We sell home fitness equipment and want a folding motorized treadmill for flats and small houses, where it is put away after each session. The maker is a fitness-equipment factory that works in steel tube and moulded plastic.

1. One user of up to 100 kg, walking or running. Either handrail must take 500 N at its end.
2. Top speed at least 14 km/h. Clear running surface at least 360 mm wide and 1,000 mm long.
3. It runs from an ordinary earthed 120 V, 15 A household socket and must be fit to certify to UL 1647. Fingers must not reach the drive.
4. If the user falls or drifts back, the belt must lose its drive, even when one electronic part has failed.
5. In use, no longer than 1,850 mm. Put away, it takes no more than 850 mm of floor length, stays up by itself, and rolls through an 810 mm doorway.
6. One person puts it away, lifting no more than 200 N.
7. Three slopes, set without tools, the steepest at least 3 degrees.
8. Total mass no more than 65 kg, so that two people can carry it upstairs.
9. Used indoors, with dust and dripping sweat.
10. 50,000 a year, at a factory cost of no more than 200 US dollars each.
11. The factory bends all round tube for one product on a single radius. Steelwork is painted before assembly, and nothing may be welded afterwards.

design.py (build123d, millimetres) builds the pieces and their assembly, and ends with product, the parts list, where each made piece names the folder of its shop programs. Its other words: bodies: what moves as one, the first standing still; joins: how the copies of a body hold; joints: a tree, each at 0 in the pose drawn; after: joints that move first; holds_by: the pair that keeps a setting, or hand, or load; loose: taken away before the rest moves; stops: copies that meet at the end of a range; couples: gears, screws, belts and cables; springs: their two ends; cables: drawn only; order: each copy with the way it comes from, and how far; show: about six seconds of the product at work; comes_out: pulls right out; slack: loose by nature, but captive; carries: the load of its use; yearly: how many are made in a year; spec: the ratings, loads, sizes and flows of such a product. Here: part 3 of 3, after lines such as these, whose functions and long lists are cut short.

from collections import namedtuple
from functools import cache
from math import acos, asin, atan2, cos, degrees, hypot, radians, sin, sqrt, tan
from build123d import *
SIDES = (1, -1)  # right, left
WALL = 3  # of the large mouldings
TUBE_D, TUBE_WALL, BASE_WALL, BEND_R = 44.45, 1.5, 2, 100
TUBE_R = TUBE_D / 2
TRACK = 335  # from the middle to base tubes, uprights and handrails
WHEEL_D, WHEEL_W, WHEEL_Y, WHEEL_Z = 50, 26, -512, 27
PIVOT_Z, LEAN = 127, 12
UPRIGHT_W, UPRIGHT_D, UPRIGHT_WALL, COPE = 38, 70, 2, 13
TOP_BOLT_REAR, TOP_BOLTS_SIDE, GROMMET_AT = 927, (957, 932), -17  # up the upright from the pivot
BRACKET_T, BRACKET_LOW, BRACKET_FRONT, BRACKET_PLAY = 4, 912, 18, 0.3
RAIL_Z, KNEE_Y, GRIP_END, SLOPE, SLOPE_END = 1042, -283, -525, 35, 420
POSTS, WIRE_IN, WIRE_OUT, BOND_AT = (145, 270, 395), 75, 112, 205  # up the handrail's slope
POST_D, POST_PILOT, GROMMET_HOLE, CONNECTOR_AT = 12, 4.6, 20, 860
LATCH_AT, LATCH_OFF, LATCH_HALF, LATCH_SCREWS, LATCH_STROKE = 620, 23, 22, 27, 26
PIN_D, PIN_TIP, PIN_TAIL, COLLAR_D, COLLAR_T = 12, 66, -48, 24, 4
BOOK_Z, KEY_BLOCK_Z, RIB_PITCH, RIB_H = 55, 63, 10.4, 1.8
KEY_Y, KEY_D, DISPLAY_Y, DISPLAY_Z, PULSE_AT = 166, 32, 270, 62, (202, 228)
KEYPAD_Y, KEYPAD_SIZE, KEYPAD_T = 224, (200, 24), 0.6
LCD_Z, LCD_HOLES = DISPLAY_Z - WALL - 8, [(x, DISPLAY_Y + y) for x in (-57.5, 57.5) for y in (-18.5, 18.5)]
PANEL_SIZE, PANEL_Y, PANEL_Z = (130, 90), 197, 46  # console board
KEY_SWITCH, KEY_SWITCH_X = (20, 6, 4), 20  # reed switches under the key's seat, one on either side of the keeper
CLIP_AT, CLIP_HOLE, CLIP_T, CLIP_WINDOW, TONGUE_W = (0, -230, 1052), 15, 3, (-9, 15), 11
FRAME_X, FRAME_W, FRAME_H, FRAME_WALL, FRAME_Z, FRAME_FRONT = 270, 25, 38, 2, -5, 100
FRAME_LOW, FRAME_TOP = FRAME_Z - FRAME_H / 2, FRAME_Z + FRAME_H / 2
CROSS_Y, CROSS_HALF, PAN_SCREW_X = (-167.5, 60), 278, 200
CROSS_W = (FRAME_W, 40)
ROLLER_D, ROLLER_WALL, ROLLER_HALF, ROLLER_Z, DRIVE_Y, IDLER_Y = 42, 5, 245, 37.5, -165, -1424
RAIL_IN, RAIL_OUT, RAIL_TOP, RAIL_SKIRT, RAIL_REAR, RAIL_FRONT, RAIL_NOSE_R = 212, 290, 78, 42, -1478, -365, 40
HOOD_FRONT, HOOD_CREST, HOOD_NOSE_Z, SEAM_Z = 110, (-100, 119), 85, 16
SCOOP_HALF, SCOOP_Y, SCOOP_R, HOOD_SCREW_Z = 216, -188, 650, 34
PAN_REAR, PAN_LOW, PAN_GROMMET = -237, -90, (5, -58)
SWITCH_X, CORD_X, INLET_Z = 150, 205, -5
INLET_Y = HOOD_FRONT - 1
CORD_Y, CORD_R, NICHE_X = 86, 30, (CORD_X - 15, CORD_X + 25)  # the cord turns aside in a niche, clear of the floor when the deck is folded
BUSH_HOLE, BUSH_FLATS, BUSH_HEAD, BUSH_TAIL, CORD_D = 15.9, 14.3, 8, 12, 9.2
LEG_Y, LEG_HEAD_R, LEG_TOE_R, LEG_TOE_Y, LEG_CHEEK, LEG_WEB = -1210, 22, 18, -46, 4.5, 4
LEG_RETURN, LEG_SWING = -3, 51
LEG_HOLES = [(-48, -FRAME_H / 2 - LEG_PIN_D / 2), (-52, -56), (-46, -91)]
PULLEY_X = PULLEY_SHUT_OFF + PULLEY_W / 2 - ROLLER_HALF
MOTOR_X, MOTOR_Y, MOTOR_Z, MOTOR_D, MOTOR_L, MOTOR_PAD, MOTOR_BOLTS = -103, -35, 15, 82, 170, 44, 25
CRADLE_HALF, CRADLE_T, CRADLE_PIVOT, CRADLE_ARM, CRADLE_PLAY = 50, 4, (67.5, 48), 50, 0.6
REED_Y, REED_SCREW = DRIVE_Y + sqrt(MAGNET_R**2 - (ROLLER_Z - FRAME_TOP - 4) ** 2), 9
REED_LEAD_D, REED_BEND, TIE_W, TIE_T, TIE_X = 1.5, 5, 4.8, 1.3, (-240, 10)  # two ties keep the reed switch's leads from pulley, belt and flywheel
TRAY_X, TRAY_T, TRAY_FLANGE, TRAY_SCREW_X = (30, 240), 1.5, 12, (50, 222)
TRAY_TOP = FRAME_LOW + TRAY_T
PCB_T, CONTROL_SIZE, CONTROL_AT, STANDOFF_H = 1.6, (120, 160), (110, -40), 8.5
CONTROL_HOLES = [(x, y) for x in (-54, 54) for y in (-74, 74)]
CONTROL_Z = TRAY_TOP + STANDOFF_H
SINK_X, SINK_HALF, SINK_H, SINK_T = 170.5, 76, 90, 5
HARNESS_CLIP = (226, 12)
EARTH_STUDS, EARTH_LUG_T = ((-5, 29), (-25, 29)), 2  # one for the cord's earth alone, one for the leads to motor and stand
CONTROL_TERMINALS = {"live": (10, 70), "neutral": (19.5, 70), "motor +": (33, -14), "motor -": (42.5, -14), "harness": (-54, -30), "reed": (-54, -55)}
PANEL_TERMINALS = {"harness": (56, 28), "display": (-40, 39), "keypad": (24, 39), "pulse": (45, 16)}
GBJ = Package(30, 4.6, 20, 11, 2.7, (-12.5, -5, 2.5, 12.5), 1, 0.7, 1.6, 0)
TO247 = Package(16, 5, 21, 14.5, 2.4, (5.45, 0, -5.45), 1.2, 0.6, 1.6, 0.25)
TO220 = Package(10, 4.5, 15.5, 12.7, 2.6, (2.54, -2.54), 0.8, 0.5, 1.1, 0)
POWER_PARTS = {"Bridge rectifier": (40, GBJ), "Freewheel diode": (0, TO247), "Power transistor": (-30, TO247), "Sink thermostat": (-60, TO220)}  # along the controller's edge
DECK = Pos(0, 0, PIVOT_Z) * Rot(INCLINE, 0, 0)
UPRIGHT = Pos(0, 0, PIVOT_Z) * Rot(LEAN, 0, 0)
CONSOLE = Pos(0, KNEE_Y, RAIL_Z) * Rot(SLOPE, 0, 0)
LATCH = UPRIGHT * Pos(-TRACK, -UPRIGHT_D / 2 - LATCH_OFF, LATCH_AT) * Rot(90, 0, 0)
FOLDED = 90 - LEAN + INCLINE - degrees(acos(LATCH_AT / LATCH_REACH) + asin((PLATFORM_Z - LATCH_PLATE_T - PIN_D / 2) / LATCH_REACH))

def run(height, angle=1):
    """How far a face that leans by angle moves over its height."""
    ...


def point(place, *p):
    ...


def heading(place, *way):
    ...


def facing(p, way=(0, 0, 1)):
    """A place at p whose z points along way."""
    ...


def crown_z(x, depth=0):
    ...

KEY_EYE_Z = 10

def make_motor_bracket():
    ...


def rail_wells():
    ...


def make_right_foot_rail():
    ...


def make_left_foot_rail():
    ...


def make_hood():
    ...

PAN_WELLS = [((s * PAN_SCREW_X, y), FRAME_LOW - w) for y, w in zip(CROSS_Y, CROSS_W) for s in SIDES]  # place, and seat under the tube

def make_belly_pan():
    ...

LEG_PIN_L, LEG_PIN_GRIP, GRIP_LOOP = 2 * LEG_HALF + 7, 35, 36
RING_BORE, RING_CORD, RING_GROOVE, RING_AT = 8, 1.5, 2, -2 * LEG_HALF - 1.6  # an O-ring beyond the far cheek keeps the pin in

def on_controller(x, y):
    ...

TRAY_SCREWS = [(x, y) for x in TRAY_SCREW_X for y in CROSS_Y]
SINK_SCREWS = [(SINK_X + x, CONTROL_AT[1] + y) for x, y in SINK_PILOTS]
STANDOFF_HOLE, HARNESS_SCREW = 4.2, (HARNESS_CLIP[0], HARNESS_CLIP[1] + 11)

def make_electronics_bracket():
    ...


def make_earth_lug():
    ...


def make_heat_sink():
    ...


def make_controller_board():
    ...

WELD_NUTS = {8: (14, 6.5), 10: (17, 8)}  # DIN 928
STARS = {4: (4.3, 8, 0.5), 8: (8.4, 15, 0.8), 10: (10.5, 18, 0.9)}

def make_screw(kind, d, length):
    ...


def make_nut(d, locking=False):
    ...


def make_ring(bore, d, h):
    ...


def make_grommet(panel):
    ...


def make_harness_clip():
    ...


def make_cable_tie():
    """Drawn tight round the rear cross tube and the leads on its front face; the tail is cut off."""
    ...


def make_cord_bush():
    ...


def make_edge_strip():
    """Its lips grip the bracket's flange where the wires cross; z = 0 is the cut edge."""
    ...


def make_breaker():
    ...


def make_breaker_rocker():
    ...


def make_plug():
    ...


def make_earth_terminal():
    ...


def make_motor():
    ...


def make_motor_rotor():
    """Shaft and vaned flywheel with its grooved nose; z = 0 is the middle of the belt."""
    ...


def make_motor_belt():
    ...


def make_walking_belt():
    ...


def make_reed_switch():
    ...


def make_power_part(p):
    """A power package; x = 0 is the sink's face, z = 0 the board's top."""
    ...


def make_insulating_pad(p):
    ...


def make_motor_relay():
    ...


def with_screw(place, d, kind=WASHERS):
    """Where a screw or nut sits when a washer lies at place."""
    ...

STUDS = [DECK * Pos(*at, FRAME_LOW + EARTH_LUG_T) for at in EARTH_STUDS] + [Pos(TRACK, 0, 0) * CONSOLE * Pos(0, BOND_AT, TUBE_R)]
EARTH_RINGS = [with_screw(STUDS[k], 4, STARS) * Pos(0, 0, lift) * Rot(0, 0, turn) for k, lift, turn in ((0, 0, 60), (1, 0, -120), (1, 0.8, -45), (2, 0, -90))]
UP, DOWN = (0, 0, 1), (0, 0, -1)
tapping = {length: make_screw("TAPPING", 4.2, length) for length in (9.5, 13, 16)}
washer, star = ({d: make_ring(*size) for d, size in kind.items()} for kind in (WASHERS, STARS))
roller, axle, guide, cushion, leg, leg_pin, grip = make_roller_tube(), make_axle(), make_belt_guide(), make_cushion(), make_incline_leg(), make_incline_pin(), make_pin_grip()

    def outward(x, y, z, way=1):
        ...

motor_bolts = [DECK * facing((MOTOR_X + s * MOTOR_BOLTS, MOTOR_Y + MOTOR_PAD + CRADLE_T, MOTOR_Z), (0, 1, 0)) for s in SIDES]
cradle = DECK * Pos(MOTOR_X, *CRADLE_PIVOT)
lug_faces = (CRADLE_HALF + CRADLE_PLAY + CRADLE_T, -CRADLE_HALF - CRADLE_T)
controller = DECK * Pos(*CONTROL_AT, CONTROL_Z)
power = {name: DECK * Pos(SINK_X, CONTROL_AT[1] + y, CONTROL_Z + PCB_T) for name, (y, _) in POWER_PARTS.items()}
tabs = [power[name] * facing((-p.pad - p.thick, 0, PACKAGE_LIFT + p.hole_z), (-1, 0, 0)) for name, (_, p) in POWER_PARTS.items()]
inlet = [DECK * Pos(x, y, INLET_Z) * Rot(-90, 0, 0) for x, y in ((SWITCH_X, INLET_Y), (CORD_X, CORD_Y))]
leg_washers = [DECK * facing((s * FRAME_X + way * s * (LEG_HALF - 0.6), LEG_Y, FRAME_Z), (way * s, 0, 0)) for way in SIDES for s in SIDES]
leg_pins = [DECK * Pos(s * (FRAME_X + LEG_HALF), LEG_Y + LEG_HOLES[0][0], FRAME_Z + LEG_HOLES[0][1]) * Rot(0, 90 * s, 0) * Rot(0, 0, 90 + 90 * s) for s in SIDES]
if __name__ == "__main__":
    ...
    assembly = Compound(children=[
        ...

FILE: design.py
        DECK * Pos(0, (DRIVE_Y + IDLER_Y) / 2, ROLLER_Z) * make_walking_belt(),  # Walking belt-1
        DECK * Pos(MOTOR_X, MOTOR_Y, MOTOR_Z) * make_motor(),  # Motor-1
        DECK * Pos(PULLEY_X, MOTOR_Y, MOTOR_Z) * Rot(0, 90, 0) * make_motor_rotor(),  # Motor rotor-1
        DECK * Pos(PULLEY_X, DRIVE_Y, ROLLER_Z) * Rot(degrees(atan2(MOTOR_Z - ROLLER_Z, MOTOR_Y - DRIVE_Y)), 0, 0) * Plane.YZ.location * make_motor_belt(),  # Motor belt-1
        DECK * Pos(MOTOR_X, MOTOR_Y + MOTOR_PAD, MOTOR_Z) * make_motor_bracket(),  # Motor bracket-1
        *[p * star[8] for p in motor_bolts],  # Motor washer
        *[with_screw(p, 8, STARS) * make_screw("ISO7380", 8, 16) for p in motor_bolts],  # Motor bolt
        *[cradle * facing((x, 0, z), (x, 0, 0)) * make_screw("ISO7380", 8, 20) for z in (0, -CRADLE_ARM) for x in lug_faces],  # Tension bolt
        *[cradle * p * make_nut(8, True) for z in (0, -CRADLE_ARM) for p in outward(CRADLE_HALF - CRADLE_T, 0, z, -1)],  # Tension nut
        DECK * Pos(-FRAME_X, REED_Y, FRAME_TOP) * make_reed_switch(),  # Reed switch-1
        DECK * Pos(-FRAME_X, REED_Y + REED_SCREW, FRAME_TOP + 3) * tapping[13],  # Reed screw-1

        *[DECK * Pos(x, CROSS_Y[0], FRAME_LOW - CROSS_W[0] / 2) * make_cable_tie() for x in TIE_X],  # Cable tie
        DECK * Pos(0, 0, FRAME_LOW) * make_electronics_bracket(),  # Electronics bracket-1
        DECK * Pos(TRAY_X[0] + TRAY_T / 2, 0, FRAME_LOW + TRAY_FLANGE) * make_edge_strip(),  # Edge strip-1
        *[DECK * Pos(*at, TRAY_TOP) * tapping[9.5] for at in TRAY_SCREWS],  # Bracket screw
        *[DECK * Pos(*on_controller(*at), FRAME_LOW) * make_ring(3, STANDOFF_HOLE, TRAY_T + STANDOFF_H) for at in CONTROL_HOLES],  # Standoff
        DECK * Pos(SINK_X, CONTROL_AT[1], TRAY_TOP) * make_heat_sink(),  # Heat sink-1
        *[DECK * facing((*at, FRAME_LOW), DOWN) * tapping[13] for at in SINK_SCREWS],  # Sink screw
        controller * make_controller_board(),  # Controller board-1
        power["Bridge rectifier"] * make_power_part(GBJ),  # Bridge rectifier-1
        power["Freewheel diode"] * make_power_part(TO247),  # Freewheel diode-1
        power["Power transistor"] * make_power_part(TO247),  # Power transistor-1
        power["Sink thermostat"] * make_power_part(TO220),  # Sink thermostat-1
        controller * Pos(-15, 20, PCB_T) * make_motor_relay(),  # Motor relay-1
        *[power[name] * make_insulating_pad(p) for name, (_, p) in POWER_PARTS.items() if p.pad],  # Insulating pad
        *[p * make_screw("ISO7045", 3, 10) for p in [controller * Pos(*at, PCB_T) for at in CONTROL_HOLES] + tabs],  # Controller screw
        DECK * Pos(*HARNESS_CLIP, FRAME_LOW) * Rot(0, 0, 90) * Rot(180, 0, 0) * make_harness_clip(),  # Harness clip-1
        DECK * facing((*HARNESS_SCREW, FRAME_LOW - 2.4), DOWN) * tapping[9.5],  # Harness screw-1
        DECK * Pos(0, 0, FRAME_LOW) * make_earth_lug(),  # Earth lug-1

        *[p * star[4] for p in STUDS],  # Earth washer
        *[p * make_earth_terminal() for p in EARTH_RINGS],  # Earth terminal
        *[EARTH_RINGS[k] * Pos(0, 0, 0.8) * make_screw("ISO7045", 4, 10) for k in (0, 2)],  # Earth screw
        *[DECK * facing((*at, FRAME_LOW), DOWN) * make_nut(4, True) for at in EARTH_STUDS],  # Earth nut
        EARTH_RINGS[3] * Pos(0, 0, 0.8) * tapping[9.5],  # Bonding screw-1
        DECK * make_belly_pan(),  # Belly pan-1

        *[DECK * facing((*at, z - WALL), DOWN) * tapping[13] for at, z in PAN_WELLS],  # Pan screw
        inlet[0] * make_breaker(),  # Breaker-1
        inlet[0] * make_breaker_rocker(),  # Breaker rocker-1
        inlet[1] * make_cord_bush(),  # Cord bush-1
        DECK * Pos(RAIL_OUT + 1 - run(SEAM_Z - PAN_GROMMET[1], 1.5), *PAN_GROMMET) * Rot(0, 91.5, 0) * make_grommet(WALL),  # Pan grommet-1
        Pos(-60, 330, 13.5) * Rot(0, 0, 90) * Rot(90, 0, 0) * make_plug(),  # Plug-1
        DECK * make_hood(),  # Hood-1
        *[DECK * facing((s * FRAME_X, HOOD_FRONT - run(HOOD_SCREW_Z - 4 - SEAM_Z), HOOD_SCREW_Z), (0, 1, 0)) * tapping[13] for s in SIDES],  # Hood screw
        DECK * make_right_foot_rail(),  # Right foot rail-1
        DECK * make_left_foot_rail(),  # Left foot rail-1
        *[DECK * Pos(s * x, y, z + WALL) * tapping[16] for s in SIDES for (x, y), z in rail_wells()],  # Rail screw
        *[DECK * Pos(s * FRAME_X, LEG_Y, FRAME_Z) * leg for s in SIDES],  # Incline leg
        *[p * washer[8] for p in leg_washers],  # Leg washer
        *[with_screw(p, 8) * make_screw("ISO7380", 8, 50) for p in leg_washers[:2]],  # Leg bolt
        *[with_screw(p, 8) * make_nut(8, True) for p in leg_washers[2:]],  # Leg nut
        *[p * leg_pin for p in leg_pins],  # Incline pin
        *[p * grip for p in leg_pins],  # Pin grip
        *[p * Pos(0, 0, RING_AT) * Torus((RING_BORE + RING_CORD) / 2, RING_CORD / 2) for p in leg_pins],  # Pin ring
    ])


# ---------------------------------------------------------------- the product

PAINT, SHELL, GREY = "light grey paint", "#d4d6d9 plastic", "#8b8f95 plastic"
MADE = {
    ("mild steel S235", PAINT): "Wheel housing, Right upright, Left upright, Nut plate, Handrail, Handrail bracket, Cross tube, Front cross tube, Platform bracket, Roller bracket, Motor lug, Motor bracket, Hood clip, Earth lug, Pin keeper",
    ("structural steel S355", PAINT): "Base, Side tube, Base sleeve, Pivot boss",
    ("structural steel S355", "zinc steel"): "Pivot sleeve",
    ("mild steel S235", "zinc steel"): "Roller tube, Belt guide, Key keeper",
    ("free-cutting steel 11SMnPb30", "zinc steel"): "Axle",
    ("cold-heading steel C10C", "zinc steel"): "Latch pin, Incline pin",
    ("galvanised steel DX51D", "zinc steel"): "Electronics bracket",
    ("stainless steel 304", "steel"): "Latch spring",
    ("aluminium 6063-T6", "aluminium"): "Heat sink",
    ("ABS", SHELL): "Console, Console back, Crossbar",
    ("ABS V0", SHELL): "Hood, Belly pan, Drive guard",
    ("ABS", "#c0281e plastic"): "Key",
    ("PP", SHELL): "Right foot rail, Left foot rail",
    ("PP", GREY): "Base foot, Wheel",
    ("PA6", GREY): "Frame spacer, Latch plate, Pin grip",
    ("PA6-GF30", GREY): "Latch housing, Latch knob, Incline leg, Pulley",
    ("acetal (POM)", "#c0281e plastic"): "Clip",
    ("rubber NR", "#8b8f95 rubber"): "Cushion",
    ("birch plywood", "dark brown varnish"): "Platform",  # its running face is sealed with phenolic resin and waxed
    ("FR4", "green"): "Console board, Controller board",
}
STANDARD = {
    "TAPPING 2.9x9.5": "Board screw", "TAPPING 4.2x9.5": "Bracket screw, Harness screw, Bonding screw", "TAPPING 4.8x13": "Latch screw", "TAPPING 5.5x19": "Console screw",
    "TAPPING 4.2x13": "Cover screw, Sink screw, Cushion screw, Reed screw, Pan screw, Hood screw",
    "TAPPING 4.2x16": "Foot screw, Guide screw, Plate screw, Rail screw",
    "ISO7380 M6x50": "Adjusting bolt", "ISO7380 M6x55": "Housing bolt", "ISO7380 M8x16": "Handrail bolt, Motor bolt", "ISO7380 M8x20": "Tension bolt",
    "ISO7380 M8x50": "Leg bolt", "ISO7380 M10x60": "Base bolt", "ISO7380 M10x65": "Wheel bolt", "ISO7380 M10x110": "Pivot bolt",
    "ISO10642 M6x30": "Platform bolt", "ISO7045 M3x10": "Controller screw", "ISO7045 M4x10": "Earth screw",
    "ISO10511 M4": "Earth nut", "ISO7040 M6": "Housing nut, Platform nut", "ISO7040 M8": "Tension nut, Leg nut", "ISO7040 M10": "Wheel nut",
    "ISO7089 M6": "Adjusting washer", "ISO7089 M8": "Leg washer", "ISO7089 M10": "Pivot washer",
    "MAGNET 8x3": "Pulley magnet", "MAGNET 12x3": "Key magnet", "STANDOFF M3x10": "Standoff", "ORING 8x1.5": "Pin ring",
}


def unit(name, material, finish, grams, **more):
    return {"bought": name, "material": material, "finish": finish, "grams": grams, **more}


def tapped(d, pitch, ends):
    return [{"male": False, "d": d, "pitch": pitch, "from": a, "to": b} for a, b in ends]


def copies(name, count):
    return [f"{name}-{k + 1}" for k in range(count)]


def put(names, way=None, travel=60, **more):
    return {"put": [names] if isinstance(names, str) else names, **({"from": way, "travel": travel} if way else {}), **more}


def sideways(name, first=1, way=1, travel=80):
    """The right copy from the right, and the next from the left; way -1 from the middle."""
    return [put(f"{name}-{first + k}", (s * way, 0, 0), travel) for k, s in enumerate(SIDES)]


def route(body, place, *stops):
    return [[body, point(place, *p), heading(place, *way)] for p, way in stops]


def cable(d, finish, body, place, *stops):
    return {"d": d, "finish": finish, "through": route(body, place, *stops)}


def crimp(body, ring, way=-1):
    """The mouth of an earth terminal."""
    return route(body, EARTH_RINGS[ring], ((18.3, 0, 2.45), (way, 0, 0)))[0]


def terminal(name, shift=0, height=0):
    x, y = on_controller(*CONTROL_TERMINALS[name])
    return x, y + shift, CONTROL_Z + PCB_T + height


def reed_lead(shift):
    """Round the outside of the left side tube, away from the pulley, then through the ties on the rear cross tube."""
    tail, y, z, r = -FRAME_X - 11, REED_Y + shift - 1.25, FRAME_TOP + 4, REED_BEND
    tied = [((x + s * TIE_W, CROSS_Y[0] + (CROSS_W[0] + REED_LEAD_D) / 2, FRAME_LOW - CROSS_W[0] / 2 + 1.25 - shift), X) for x, s in zip(TIE_X, (-1, 1))]
    return cable(REED_LEAD_D, "black plastic", "deck", DECK, ((tail, y, z), NX), ((tail - r, y, z - r), NZ), ((tail - r, y, FRAME_LOW + 2), NZ), ((tail, y, FRAME_LOW + 2 - r), X),
                 *tied, ((26, -120 + shift, -8), (0.5, 1, 1)), (terminal("reed", shift), NZ))


def socket(name):
    x, y = PANEL_TERMINALS[name]
    return x, PANEL_Y + y, PANEL_Z + PCB_T


X, Y, Z, NX, NY, NZ = (1, 0, 0), (0, 1, 0), (0, 0, 1), (-1, 0, 0), (0, -1, 0), (0, 0, -1)
D_UP, D_DOWN, D_FRONT, D_REAR = (heading(DECK, *way) for way in (Z, NZ, Y, NY))
U_UP, U_REAR = heading(UPRIGHT, *Z), heading(UPRIGHT, *NY)
C_UP, C_DOWN = heading(CONSOLE, *Z), heading(CONSOLE, *NZ)
MOTOR = "permanent-magnet DC treadmill motor 90 V 1100 W 6300 rpm, with thermal cut-out, flywheel and PJ nose"
BREAKER = "rocker switch with thermal circuit breaker 125 V 15 A, cut-out 28.5 x 22"
CORD_END, CLIP_EYE = (CORD_X, CORD_Y - BUSH_TAIL - 4, INLET_Z), (0, CLIP_AT[1], CLIP_AT[2] - CLIP_HOLE)
FOLD_LOW, FOLD_HIGH, DECK_LIFT, PIN_PULL = -3, 73, 10, LEG_PIN_L + 3  # the deck is lifted by hand to set its legs
ROLLERS, CROSS_TUBES = ("drive roller", "idler roller"), ["Cross tube-1", "Front cross tube-1"]
ON_DECK = {"Side tube": 2, "Cross tube": 1, "Front cross tube": 1, "Platform bracket": 4, "Roller bracket": 4, "Motor lug": 2, "Hood clip": 2, "Pivot boss": 2, "Pin keeper": 2, "Frame cap": 2, "Frame spacer": 2, "Pivot sleeve": 2, "Pivot washer": 2, "Pivot bolt": 2,
           "Axle": 2, "Inner ring": 4, "Circlip": 4, "Adjusting washer": 4, "Adjusting bolt": 4, "Platform": 1, "Platform bolt": 4, "Platform nut": 4, "Belt guide": 2, "Drive guard": 1, "Guide screw": 7, "Latch plate": 1, "Plate screw": 2,
           "Cushion": 2, "Cushion screw": 2, "Walking belt": 1, "Motor": 1, "Motor belt": 1, "Motor bracket": 1, "Motor washer": 2, "Motor bolt": 2, "Tension bolt": 4, "Tension nut": 4, "Reed switch": 1, "Reed screw": 1, "Cable tie": 2,
           "Electronics bracket": 1, "Edge strip": 1, "Bracket screw": 4, "Standoff": 4, "Heat sink": 1, "Sink screw": 2, "Controller board": 1, **dict.fromkeys(POWER_PARTS, 1), "Motor relay": 1, "Insulating pad": 2, "Controller screw": 8, "Harness clip": 1, "Harness screw": 1,
           "Earth lug": 1, "Earth washer": 2, "Earth terminal": 3, "Earth screw": 2, "Earth nut": 2, "Belly pan": 1, "Pan screw": 4, "Breaker": 1, "Cord bush": 1, "Pan grommet": 1, "Hood": 1, "Hood screw": 2, "Right foot rail": 1, "Left foot rail": 1,
           "Rail screw": 10, "Leg washer": 4, "Leg bolt": 2, "Leg nut": 2}
HANDS = ((1, "right", 1), (2, "left", -1))
LOWER_HARNESS = [  # from its clip under the controller to the connector in the head of the right upright
    *route("deck", DECK, *[((HARNESS_CLIP[0] + x, HARNESS_CLIP[1], FRAME_LOW - 4.2), X) for x in (-20, 6)], ((RAIL_OUT - 10, *PAN_GROMMET), X), ((RAIL_OUT, *PAN_GROMMET), X)),
    ["stand", (311, -13, 63), (0.1, -1, -0.3)], ["stand", (324, -52, 80), (0.6, -0.1, 1)],
    *route("stand", UPRIGHT, ((TRACK, -UPRIGHT_D / 2 - 3, GROMMET_AT), Y), ((TRACK, -16, 6), Z), ((TRACK, 0, CONNECTOR_AT - 12.5), Z))]
UPPER_HARNESS = [  # from the connector aslant through the handrail, short of the console's posts
    *route("stand", UPRIGHT, ((TRACK, 0, CONNECTOR_AT + 12.5), Z), ((TRACK + 5, -8, BRACKET_LOW + 20), Z)),
    *route("stand", CONSOLE, ((TRACK, WIRE_IN, TUBE_WALL - TUBE_R), (0, 0.5, 0.8)), ((TRACK, WIRE_OUT, TUBE_R - TUBE_WALL), (0, 0.7, 0.7)), ((TRACK - 13, POSTS[0], 31), Y))]

pieces = {name: {"folder": name.lower().replace(" ", "_"), "material": material, "finish": finish} for (material, finish), names in MADE.items() for name in names.split(", ")}
pieces |= {name: {"bought": size} for size, names in STANDARD.items() for name in names.split(", ")}
pieces |= {
    "Motor": unit(MOTOR, "steel", "black paint", 4200, threads=tapped(8, 1.25, [((s * MOTOR_BOLTS, MOTOR_PAD, 0), (s * MOTOR_BOLTS, MOTOR_PAD - 14, 0)) for s in SIDES])),
    "Motor rotor": unit(MOTOR, "cast iron", "steel", 2400),
    "Motor belt": unit("ribbed belt 6 PJ 457", "rubber", "black rubber", 25),
    "Walking belt": unit("endless treadmill belt, PVC on silicone-lubricated polyester, 406 x 2650 x 1.5", "pvc", "#5c5f64 rubber", 1900, flexible=True),
    **{name: unit(f"DIN 928 M{d} square weld nut, plain steel", "mild steel", PAINT, grams, threads=tapped(d, pitch, [((0, 0, 0), (0, 0, WELD_NUTS[d][1]))]))
       for name, d, pitch, grams in (("Base nut", 10, 1.5, 13), ("Handrail nut", 8, 1.25, 7))},
    **{name: unit(f"DIN 6798 A serrated lock washer M{d}", "spring steel", "zinc steel", grams) for name, d, grams in (("Base washer", 10, 1.2), ("Handrail washer", 8, 0.8), ("Motor washer", 8, 0.8), ("Earth washer", 4, 0.2))},
    "Circlip": unit("shaft circlip DIN 471 15 x 1, groove 14.3 x 1.1", "spring steel", "blackened spring steel", 0.7, flexible=True),
    "Harness clip": unit("nylon P-clip 6 mm, 10 wide, M4, black", "pa6", "black plastic", 0.7, flexible=True),
    "Cable tie": unit("nylon cable tie 200 x 4.8, black", "pa66", "black plastic", 1, flexible=True),
    "Handrail grommet": unit("rubber grommet for a 20 mm hole, 20 x 15, 1.5 mm panel", "rubber", "black rubber", 2, flexible=True),
    "Harness connector": unit("latching 6-way inline plug and socket, 3 mm pitch, 5 A", "pa66", "black plastic", 3),
    "Handrail cap": unit("ribbed tube end plug for tube dia. 44.45 x 1.5", "LDPE", GREY, 7),
    "Frame cap": unit("ribbed tube end plug for tube 38 x 25 x 2", "LDPE", GREY, 4),
    "Upright grommet": unit("rubber grommet for a 20 mm hole, 20 x 15, 2 mm panel", "rubber", "black rubber", 2, flexible=True),
    "Pan grommet": unit("rubber grommet for a 20 mm hole, 20 x 15, 3 mm panel", "rubber", "black rubber", 2, flexible=True),
    "Cord bush": unit("straight snap-in strain relief for a 14 AWG three-core cord", "pa6", "black plastic", 3),
    "Edge strip": unit("push-on edge protector strip, EPDM U-channel 4 x 6.5 for 1.5 mm sheet", "rubber", "black rubber", 6, flexible=True),
    "Plug": unit("moulded mains plug NEMA 5-15P, earthed, on a 14 AWG cord, 125 V 15 A", "pvc", "black plastic", 27),
    "Breaker": unit(BREAKER, "pa66", "black plastic", 14), "Breaker rocker": unit(BREAKER, "pa66", "red plastic", 3),
    "Earth terminal": unit("ring terminal for an M4 earth screw, crimped", "copper", "tin", 1),
    "Reed switch": unit("reed sensor with flange, normally open, two leads", "pa66", "black plastic", 5),
    "Key switch": unit("moulded reed sensor 20 x 6 x 4, normally open, two leads", "pa66", "black plastic", 1),
    "Motor relay": unit("power relay for boards, 12 V coil, one normally open contact 30 A 250 V AC, 32 x 27 x 20", "pa66", "black plastic", 30),
    **{name: unit("sealed ball bearing 6202-2RS, 15 x 35 x 11", "steel", "steel", grams) for name, grams in (("Inner ring", 15), ("Outer ring", 30))},
    "Bridge rectifier": unit("bridge rectifier GBJ2506, 600 V 25 A", "epoxy", "black plastic", 7),
    "Freewheel diode": unit("fast dual diode MUR3060PT, 600 V 30 A, TO-247", "epoxy", "black plastic", 6),
    "Power transistor": unit("MOSFET IPW60R024P7, 600 V 101 A, TO-247", "epoxy", "black plastic", 6),
    "Sink thermostat": unit("thermostat KSD-01F, opens at 100 C, insulated TO-220", "epoxy", "black plastic", 2),
    "Insulating pad": unit("thermal pad for TO-247, glass-filled silicone 0.25 mm, 4 kV", "silicone", "grey rubber", 0.3),
    "Display": unit("backlit LCD module, 16 x 2 large characters, 5 V", "glass", "blue, lit", 60),
    "Keypad": unit("self-adhesive membrane keypad, 1 x 5 keys, with tail", "PET", SHELL, 4, flexible=True),
    "Pulse sensor": unit("reflective thumb pulse sensor 5 V, three leads", "PC", "black plastic", 2),
}

product = {
    "name": "Folding motorized treadmill",
    "yearly": 50000,
    "pieces": pieces,
    "bodies": {
        "stand": ["Base-1"],
        "deck": [copy for name, count in ON_DECK.items() for copy in copies(name, count)],
        "rotor": ["Motor rotor-1"],
        "drive roller": ["Roller tube-1", "Outer ring-1", "Outer ring-2", "Pulley-1", "Pulley magnet-1"],
        "idler roller": ["Roller tube-2", "Outer ring-3", "Outer ring-4"],
        "latch": ["Latch pin-1", "Latch knob-1"],
        "key": ["Key-1", "Key magnet-1"],
        "clip": ["Clip-1"],
        "rocker": ["Breaker rocker-1"],
        **{f"{hand} wheel": [f"Wheel-{k}"] for k, hand, _ in HANDS},
        **{f"{hand} leg": [f"Incline leg-{k}"] for k, hand, _ in HANDS},
        **{f"{hand} pin": [f"Incline pin-{k}", f"Pin grip-{k}", f"Pin ring-{k}"] for k, hand, _ in HANDS},
    },
    "joins": [
        # MIG fillets; the nuts are projection welded
        ["Nut plate-1", "Right upright-1", "weld"], ["Nut plate-2", "Left upright-1", "weld"],
        *[[f"Handrail bracket-{k}", f"Handrail-{k}", "weld"] for k in (1, 2)], *[[sleeve, "Base-1", "weld"] for sleeve in copies("Base sleeve", 4)],
        *[[f"{name}-{k + n}", f"Side tube-{k}", "weld"] for k in (1, 2) for name, more in (("Platform bracket", (0, 2)), ("Roller bracket", (0, 2)), ("Hood clip", (0,)), ("Pivot boss", (0,)), ("Pin keeper", (0,))) for n in more],
        *[[cross, side, "weld"] for cross in CROSS_TUBES for side in copies("Side tube", 2)],
        *[[lug, "Front cross tube-1", "weld"] for lug in [*copies("Motor lug", 2), "Earth lug-1"]],
        *[[f"{nut}-{k + 1}", f"{seat}-{k // each + 1}", "weld"] for nut, seat, each in (("Base nut", "Nut plate", 2), ("Handrail nut", "Handrail bracket", 3)) for k in range(2 * each)],
        *[[f"Handrail cap-{k + 1}", f"Handrail-{k // 2 + 1}", "press"] for k in range(4)],
        *[[f"{a}-{k}", f"{b}-{k}", how] for k in (1, 2) for a, b, how in (("Frame cap", "Side tube", "press"), ("Pin grip", "Incline pin", "overmould"))],
        *[[f"Outer ring-{k + 1}", f"Roller tube-{k // 2 + 1}", "press"] for k in range(4)],
        *[[standoff, "Electronics bracket-1", "press"] for standoff in copies("Standoff", 4)], ["Edge strip-1", "Electronics bracket-1", "clamp"],
        *[[tie, "Cross tube-1", "tie"] for tie in copies("Cable tie", 2)],
        *[[f"{name}-1", "Controller board-1", "solder"] for name in (*POWER_PARTS, "Motor relay")],
        ["Pulley-1", "Roller tube-1", "overmould"], ["Latch knob-1", "Latch pin-1", "press"], ["Pulley magnet-1", "Pulley-1", "glue"], ["Key magnet-1", "Key-1", "glue"],
        *[[f"{name}-1", "Console-1", "glue"] for name in ("Keypad", "Pulse sensor", "Key keeper")],
        *[[switch, "Console-1", "glue"] for switch in copies("Key switch", 2)],
        *[[f"{name}-1", "Belly pan-1", "snap"] for name in ("Breaker", "Cord bush", "Pan grommet")], ["Upright grommet-1", "Right upright-1", "snap"],
        *[[grommet, "Handrail-1", "snap"] for grommet in copies("Handrail grommet", 2)],
    ],
    "joints": [
        # Two settings stretch a belt and are no joints here: the bolts draw the idler back by TAKE_UP, and the motor swings in its slots
        # Below 0 the deck is inclined and stands on its legs; the latch holds it only at FOLDED
        {"name": "fold", "type": "hinge", "on": "stand", "moves": "deck", "at": (0, 0, PIVOT_Z), "axis": NX, "range": [FOLD_LOW, FOLD_HIGH], "holds_by": ["Latch pin-1", "Latch plate-1"],
         "after": {"latch": LATCH_STROKE, **{f"{hand} {name}": end for _, hand, _ in HANDS for name, end in (("pin", PIN_PULL), ("leg", LEG_SWING))}}},
        {"name": "latch", "type": "slide", "on": "stand", "moves": "latch", "at": LATCH.position, "axis": NX, "range": [0, LATCH_STROKE]},
        {"name": "motor", "type": "hinge", "on": "deck", "moves": "rotor", "at": point(DECK, MOTOR_X, MOTOR_Y, MOTOR_Z), "axis": X},
        *[{"name": name, "type": "hinge", "on": "deck", "moves": name, "at": point(DECK, 0, y, ROLLER_Z), "axis": X} for name, y in zip(ROLLERS, (DRIVE_Y, IDLER_Y))],
        {"name": "breaker", "type": "hinge", "on": "deck", "moves": "rocker", "at": point(DECK, SWITCH_X, INLET_Y + 1.1, INLET_Z), "axis": D_UP, "range": [0, 16]},
        {"name": "key", "type": "slide", "on": "stand", "moves": "key", "at": point(CONSOLE, 0, KEY_Y, KEY_BLOCK_Z), "axis": C_UP, "range": [0, 30], "loose": True},  # its magnet sticks to the keeper
        {"name": "clip", "type": "hinge", "on": "stand", "moves": "clip", "at": CLIP_EYE, "axis": Y, "slack": True},  # it dangles on the key's cord, and swings clear of the deck
        *[{"name": f"{hand} wheel", "type": "hinge", "on": "stand", "moves": f"{hand} wheel", "at": (s * TRACK, WHEEL_Y, WHEEL_Z), "axis": X} for _, hand, s in HANDS],
        *[{"name": f"{hand} leg", "type": "hinge", "on": "deck", "moves": f"{hand} leg", "at": point(DECK, s * FRAME_X, LEG_Y, FRAME_Z), "axis": NX, "range": [LEG_RETURN, LEG_SWING],
           "after": {f"{hand} pin": PIN_PULL, "fold": DECK_LIFT}, "holds_by": [f"Incline pin-{k}", f"Side tube-{k}"]} for k, hand, s in HANDS],
        # Each pin slides in its leg's top hole; for the other two inclines it goes into the lower ones, and through the same keeper
        *[{"name": f"{hand} pin", "type": "slide", "on": f"{hand} leg", "moves": f"{hand} pin", "at": point(DECK, s * FRAME_X, LEG_Y + LEG_HOLES[0][0], FRAME_Z + LEG_HOLES[0][1]),
           "axis": (s, 0, 0), "range": [0, PIN_PULL], "comes_out": True} for _, hand, s in HANDS],
    ],
    "stops": [
        {"joint": "latch", "at": 0, "between": ["Latch knob-1", "Latch housing-1"]}, {"joint": "latch", "at": LATCH_STROKE, "between": ["Latch pin-1", "Latch housing-1"]},
        {"joint": "fold", "at": FOLD_HIGH, "between": ["Right foot rail-1", "Console-1"]},
        *[{"joint": f"{hand} leg", "at": end, "between": [f"Incline leg-{k}", f"Side tube-{k}"]} for k, hand, _ in HANDS for end in (LEG_RETURN, LEG_SWING)],
    ],

    "couples": [
        {"follows": "drive roller", "drive": "motor", "between": ["Pulley-1", "Motor rotor-1"], "belt": "Motor belt-1"},
        {"follows": "idler roller", "drive": "drive roller", "between": ["Roller tube-2", "Roller tube-1"], "belt": "Walking belt-1"},
    ],
    "springs": [{"copy": "Latch spring-1", "from": ["stand", point(LATCH, WALL - LATCH_HALF, 0, 0)], "to": ["latch", point(LATCH, LATCH_HALF - COLLAR_T, 0, 0)]}],

    "cables": [
        {"d": CORD_D, "finish": "black rubber", "through": [
            ["stand", (-14, 330, 13.5), X], ["stand", (CORD_X + 50, 240, 60), (0.6, -1, 0.5)],
            *route("deck", DECK * Pos(CORD_X, CORD_Y + BUSH_HEAD, INLET_Z), ((CORD_R, CORD_R, 0), NX), ((0, 0, 0), NY)), *route("deck", DECK, (CORD_END, NY))]},
        cable(3, "black plastic", "deck", DECK, (CORD_END, NY), ((182, 55, INLET_Z), NX), ((SWITCH_X + 5, INLET_Y - 26, INLET_Z), Y)),
        cable(3, "black plastic", "deck", DECK, ((SWITCH_X - 5, INLET_Y - 26, INLET_Z), NY), (terminal("live", 3, 6), NY)),
        cable(3, "white plastic", "deck", DECK, (CORD_END, NY), ((184, 49, -13), NX), ((146, 50, -10), NX), (terminal("neutral", 3, 6), NY)),
        {"d": 3, "finish": "green plastic", "through": [*route("deck", DECK, (CORD_END, NY), ((182, 50, 8), (-1, 0, 0.3)), ((32, 60, 2), (-1, -0.1, -0.3))), crimp("deck", 0)]},
        {"d": 3, "finish": "green plastic", "through": [*route("deck", DECK, ((MOTOR_X + MOTOR_L / 2 + 24, MOTOR_Y, MOTOR_Z - 20), X), ((18, -22, -12), (0, 1, -0.6)), ((-23, -3, -25), NX)), crimp("deck", 1)]},
        # A core of the harness earths the stand
        {"d": 2, "finish": "green plastic", "through": [crimp("deck", 2, 1), *route("deck", DECK, ((20, 4, -34), X)), *LOWER_HARNESS, *UPPER_HARNESS, crimp("stand", 3)]},
        *[cable(3, finish, "deck", DECK, ((MOTOR_X + MOTOR_L / 2 + 24, MOTOR_Y + y, MOTOR_Z + 20), X), ((90, y / 3 - 78, 26), (1, -0.3, -0.2)), (terminal(name, -24, 12), (1, 0.8, -0.5)), (terminal(name, -5, 6), Y)) for name, finish, y in (("motor +", "red plastic", 12), ("motor -", "black plastic", -12))],
        *[reed_lead(k) for k in (0, 2.5)],
        {"d": 6, "finish": "black rubber", "through": [*route("deck", DECK, (terminal("harness"), Z), ((35, -70, 9), NX), ((14, -70, -12), NZ), ((45, -55, -46), (1, 0.5, 0))), *LOWER_HARNESS]},
        {"d": 6, "finish": "black rubber", "through": [*UPPER_HARNESS, *route("stand", CONSOLE, ((TRACK - 18, 195, 32), Y), ((TRACK - 55, 228, 37), NX), ((80, 225, 57), NX), (socket("harness"), NZ))]},
        cable(3, "grey plastic", "stand", CONSOLE, (socket("display"), Z), ((-52, 236, 59), NX), ((-78, 243, 48), (0, 0.5, -1)), ((-44, 286, 38), (1, 0.3, 0)), ((-33, DISPLAY_Y + 19.5, LCD_Z - PCB_T), Z)),
        cable(2, "grey plastic", "stand", CONSOLE, ((80, KEYPAD_Y, crown_z(80, KEYPAD_T)), NZ), ((50, 236, 60), NX), (socket("keypad"), NZ)),
        cable(2, "grey plastic", "stand", CONSOLE, ((*PULSE_AT, crown_z(PULSE_AT[0]) - 11), NZ), ((80, 215, 57), NX), (socket("pulse"), NZ)),
        *[cable(2, "grey plastic", "stand", CONSOLE, ((s * (KEY_SWITCH_X + KEY_SWITCH[0] / 2), KEY_Y, KEY_BLOCK_Z - WALL - KEY_SWITCH[2] / 2), (s, 0, 0)), ((s * 42, KEY_Y, PANEL_Z + PCB_T), NZ)) for s in SIDES],
        {"d": 1.8, "finish": "red cord", "through": [
            *route("key", CONSOLE * Pos(0, KEY_Y, KEY_BLOCK_Z + KEY_EYE_Z), ((2, 0, 0), NX), ((-3, 0, 0), NX), ((-7, -16, 0), NY)),
            *[["stand", (x, CLIP_AT[1] + y, z), way] for x, y, z, way in ((0, -9, 1140, NZ), (-4, 3, 1060, NZ), (-22, -6, 760, NZ), (0, -6, 662, X), (22, -6, 760, Z), (4, -8, 1025, Z))],
            ["clip", CLIP_EYE, Y]]},
    ],
    "order": [
        {"group": "frame", "steps": [
            put(copies("Side tube", 2)), put(CROSS_TUBES + copies("Pin keeper", 2), D_DOWN), put(copies("Platform bracket", 4) + copies("Roller bracket", 4) + copies("Motor lug", 2) + copies("Hood clip", 2) + ["Earth lug-1"], D_UP, 100),
            *sideways("Pivot boss")]},
        # Pulley and pin grips are moulded in place, not pushed on
        *[{"group": name, "steps": [
            put(f"Roller tube-{k + 1}"), *([] if k else [put("Pulley-1", NX), put("Pulley magnet-1", NX)]), put(f"Axle-{k + 1}", X, 600),
            *[put([f"Inner ring-{2 * k + n}", f"Outer ring-{2 * k + n}"], (s, 0, 0)) for n, _, s in HANDS],
            *sideways("Circlip", 2 * k + 1)]} for k, name in enumerate(ROLLERS)],
        {"group": "motor", "steps": [put(["Motor-1", "Motor rotor-1"]), put("Motor bracket-1", D_FRONT), put(copies("Motor washer", 2), D_FRONT), put(copies("Motor bolt", 2), D_FRONT)]},
        # The power parts are screwed to the sink before they are soldered, so their leads carry no strain
        {"group": "board", "steps": [
            put("Heat sink-1"), put(copies("Insulating pad", 2), NX), put([f"{name}-1" for name in POWER_PARTS], NX), put(copies("Controller screw", 8)[4:], NX), put("Controller board-1", D_DOWN), put("Motor relay-1", D_UP)]},
        {"group": "controller", "steps": [
            put("Electronics bracket-1"), put(copies("Standoff", 4), D_DOWN), put("Edge strip-1", D_UP), put("Harness clip-1", D_DOWN), put("Harness screw-1", D_DOWN),
            put("@board", D_UP), put(copies("Sink screw", 2), D_DOWN), put(copies("Controller screw", 4), D_UP)]},
        # The endless walking belt is slid over the platform, and the rollers are fed through it
        {"group": "running gear", "steps": [
            put("Platform-1"), put("Drive guard-1", D_DOWN), put(copies("Guide screw", 7)[4:], D_DOWN), put("Walking belt-1", X, 600), put("@drive roller", NX, 600), put("@idler roller", X, 600),
            put([*copies("Belt guide", 2), "Latch plate-1"], D_DOWN), put(copies("Guide screw", 4) + copies("Plate screw", 2), D_DOWN)]},
        {"group": "pan", "steps": [put("Belly pan-1"), put(["Breaker-1", "Breaker rocker-1"], D_FRONT), put("Pan grommet-1", X)]},
        *[{"group": f"{hand} pin", "steps": [put(f"Incline pin-{k}"), put(f"Pin grip-{k}", (s, 0, 0)), put(f"Pin ring-{k}", (-s, 0, 0))]} for k, hand, s in HANDS],
        {"group": "deck", "steps": [
            put("@frame"), put(copies("Frame cap", 2), D_REAR), put("@motor", D_UP, 160), *[step for first in (1, 3) for step in sideways("Tension bolt", first, travel=22) + sideways("Tension nut", first, -1, 20)],
            put(copies("Earth washer", 2), D_UP), put(copies("Earth terminal", 2), D_UP), put("Earth terminal-3", D_UP), put(copies("Earth screw", 2), D_UP), put(copies("Earth nut", 2), D_DOWN),
            put("@controller", D_UP), put(copies("Bracket screw", 4), D_UP), put("Reed switch-1", D_UP), put("Reed screw-1", D_UP), put(copies("Cable tie", 2), in_place="tied"),
            put(copies("Cushion", 2), D_UP), put(copies("Cushion screw", 2), D_UP), put("@running gear", D_UP, 160),
            put("Motor belt-1", in_place="wound"),  # it is slipped over the axle's end, which is still free to lift, and rolled on to the motor's nose
            *[put([f"{name}-{k}", f"{name}-{k + 1}"], way) for name in ("Adjusting washer", "Adjusting bolt") for k, way in ((1, D_FRONT), (3, D_REAR))],
            put(copies("Platform bolt", 4), D_UP), put(copies("Platform nut", 4), D_DOWN), put("@pan", D_DOWN, 150), put(copies("Pan screw", 4), D_DOWN), put("Cord bush-1", D_FRONT),
            put("Hood-1", D_UP, 120), put(copies("Hood screw", 2), D_FRONT), put(["Right foot rail-1", "Left foot rail-1"], D_UP, 120), put(copies("Rail screw", 10), D_UP),
            put(copies("Incline leg", 2), D_DOWN), *sideways("Leg washer"), *sideways("Leg bolt"), *sideways("Leg washer", 3, -1), *sideways("Leg nut", way=-1),
            put("@right pin", X), put("@left pin", NX), *sideways("Frame spacer")]},
        *[{"group": f"{hand} upright", "steps": [put(f"Nut plate-{k}"), put(copies("Base nut", 2 * k)[-2:], Z), put(f"{hand.title()} upright-1", U_UP)]} for k, hand, _ in HANDS],
        *[{"group": f"{hand} handrail", "steps": [
            put(f"Handrail bracket-{k}"), *[put(nut, -U_REAR) for nut in copies("Handrail nut", 3 * k)[-3:]], put(f"Handrail-{k}", U_UP), put(f"Handrail cap-{2 * k - 1}", NY), put(f"Handrail cap-{2 * k}", heading(CONSOLE, *Y)),
            *([put("Handrail grommet-1", C_DOWN), put(["Handrail grommet-2", "Earth washer-3"], C_UP), put("Earth terminal-4", C_UP), put("Bonding screw-1", C_UP)] if s > 0 else [])]} for k, hand, s in HANDS],
        {"group": "console", "steps": [
            put("Console-1"), put(["Keypad-1", "Pulse sensor-1"], C_UP), put(["Key keeper-1", "Display-1", *copies("Key switch", 2)], C_DOWN), put("Console board-1", C_DOWN), put(copies("Board screw", 8), C_DOWN),
            put(["Console back-1", "Crossbar-1"], C_DOWN), put(copies("Cover screw", 10), C_DOWN), put("@right handrail", C_DOWN), put("@left handrail", C_DOWN), put(copies("Console screw", 6), C_DOWN)]},
        {"group": "latch", "steps": [put("Latch housing-1"), put("Latch spring-1", X), put("Latch pin-1", X, 120), put("Latch knob-1", NX)]},
        {"group": "key", "steps": [put("Key-1"), put("Key magnet-1", C_DOWN)]},
        put("Base-1"), put(copies("Base sleeve", 4), Z), put(copies("Base foot", 6), NZ), put(copies("Foot screw", 6), NZ), put(copies("Wheel housing", 2), Z), put(copies("Housing bolt", 4), Z),
        put(copies("Housing nut", 4), NZ), put(copies("Wheel", 2), NY), *sideways("Wheel bolt"), *sideways("Wheel nut", way=-1),
        put("@right upright", Z), put("@left upright", Z), put(copies("Base washer", 4), NZ), put(copies("Base bolt", 4), NZ, 70), put("Upright grommet-1", U_REAR),
        put("@deck", path=[(0, 0, 40), (0, -900, 0)]), *sideways("Pivot sleeve"), *sideways("Pivot washer"), *sideways("Pivot bolt", travel=120),
        put("Harness connector-1", U_UP, 160), put("@console", U_UP, 100),  # the two halves of the harness are plugged together as the console goes on
        *[put([f"{name}-{k}" for k in ks], way) for name in ("Handrail washer", "Handrail bolt") for ks, way in (((1, 4), U_REAR), ((2, 3), NX), ((5, 6), X))],
        put("@latch", U_REAR), put(copies("Latch screw", 2), U_REAR), put("@key", C_UP), put("Clip-1", NY), put("Plug-1", Y),
    ],
    "show": [
        {"light": True, "seconds": 0.5}, {"move": {"motor": 3600}, "seconds": 2, "steady": True}, {"light": False, "seconds": 0.2},
        {"move": {"latch": LATCH_STROKE}, "seconds": 0.5}, {"move": {"fold": FOLDED}, "seconds": 2.2}, {"move": {"latch": 0}, "seconds": 0.6},
    ],
    "carries": [{"on": ["Platform-1"], "newtons": 1110}],
    "spec": {"volts": 120, "watts": 1200, "loads": [  # a user who leans on the handrails, or stands on the foot rails
        *[{"on": f"Handrail-{k}", "newtons": 555, "way": NZ, "at": (s * TRACK, GRIP_END + 60, RAIL_Z + TUBE_R)} for k, _, s in HANDS],
        *[{"on": f"{hand.title()} foot rail-1", "newtons": 555, "way": NZ, "at": point(DECK, s * 250, -900, RAIL_TOP)} for _, hand, s in HANDS]]},
}
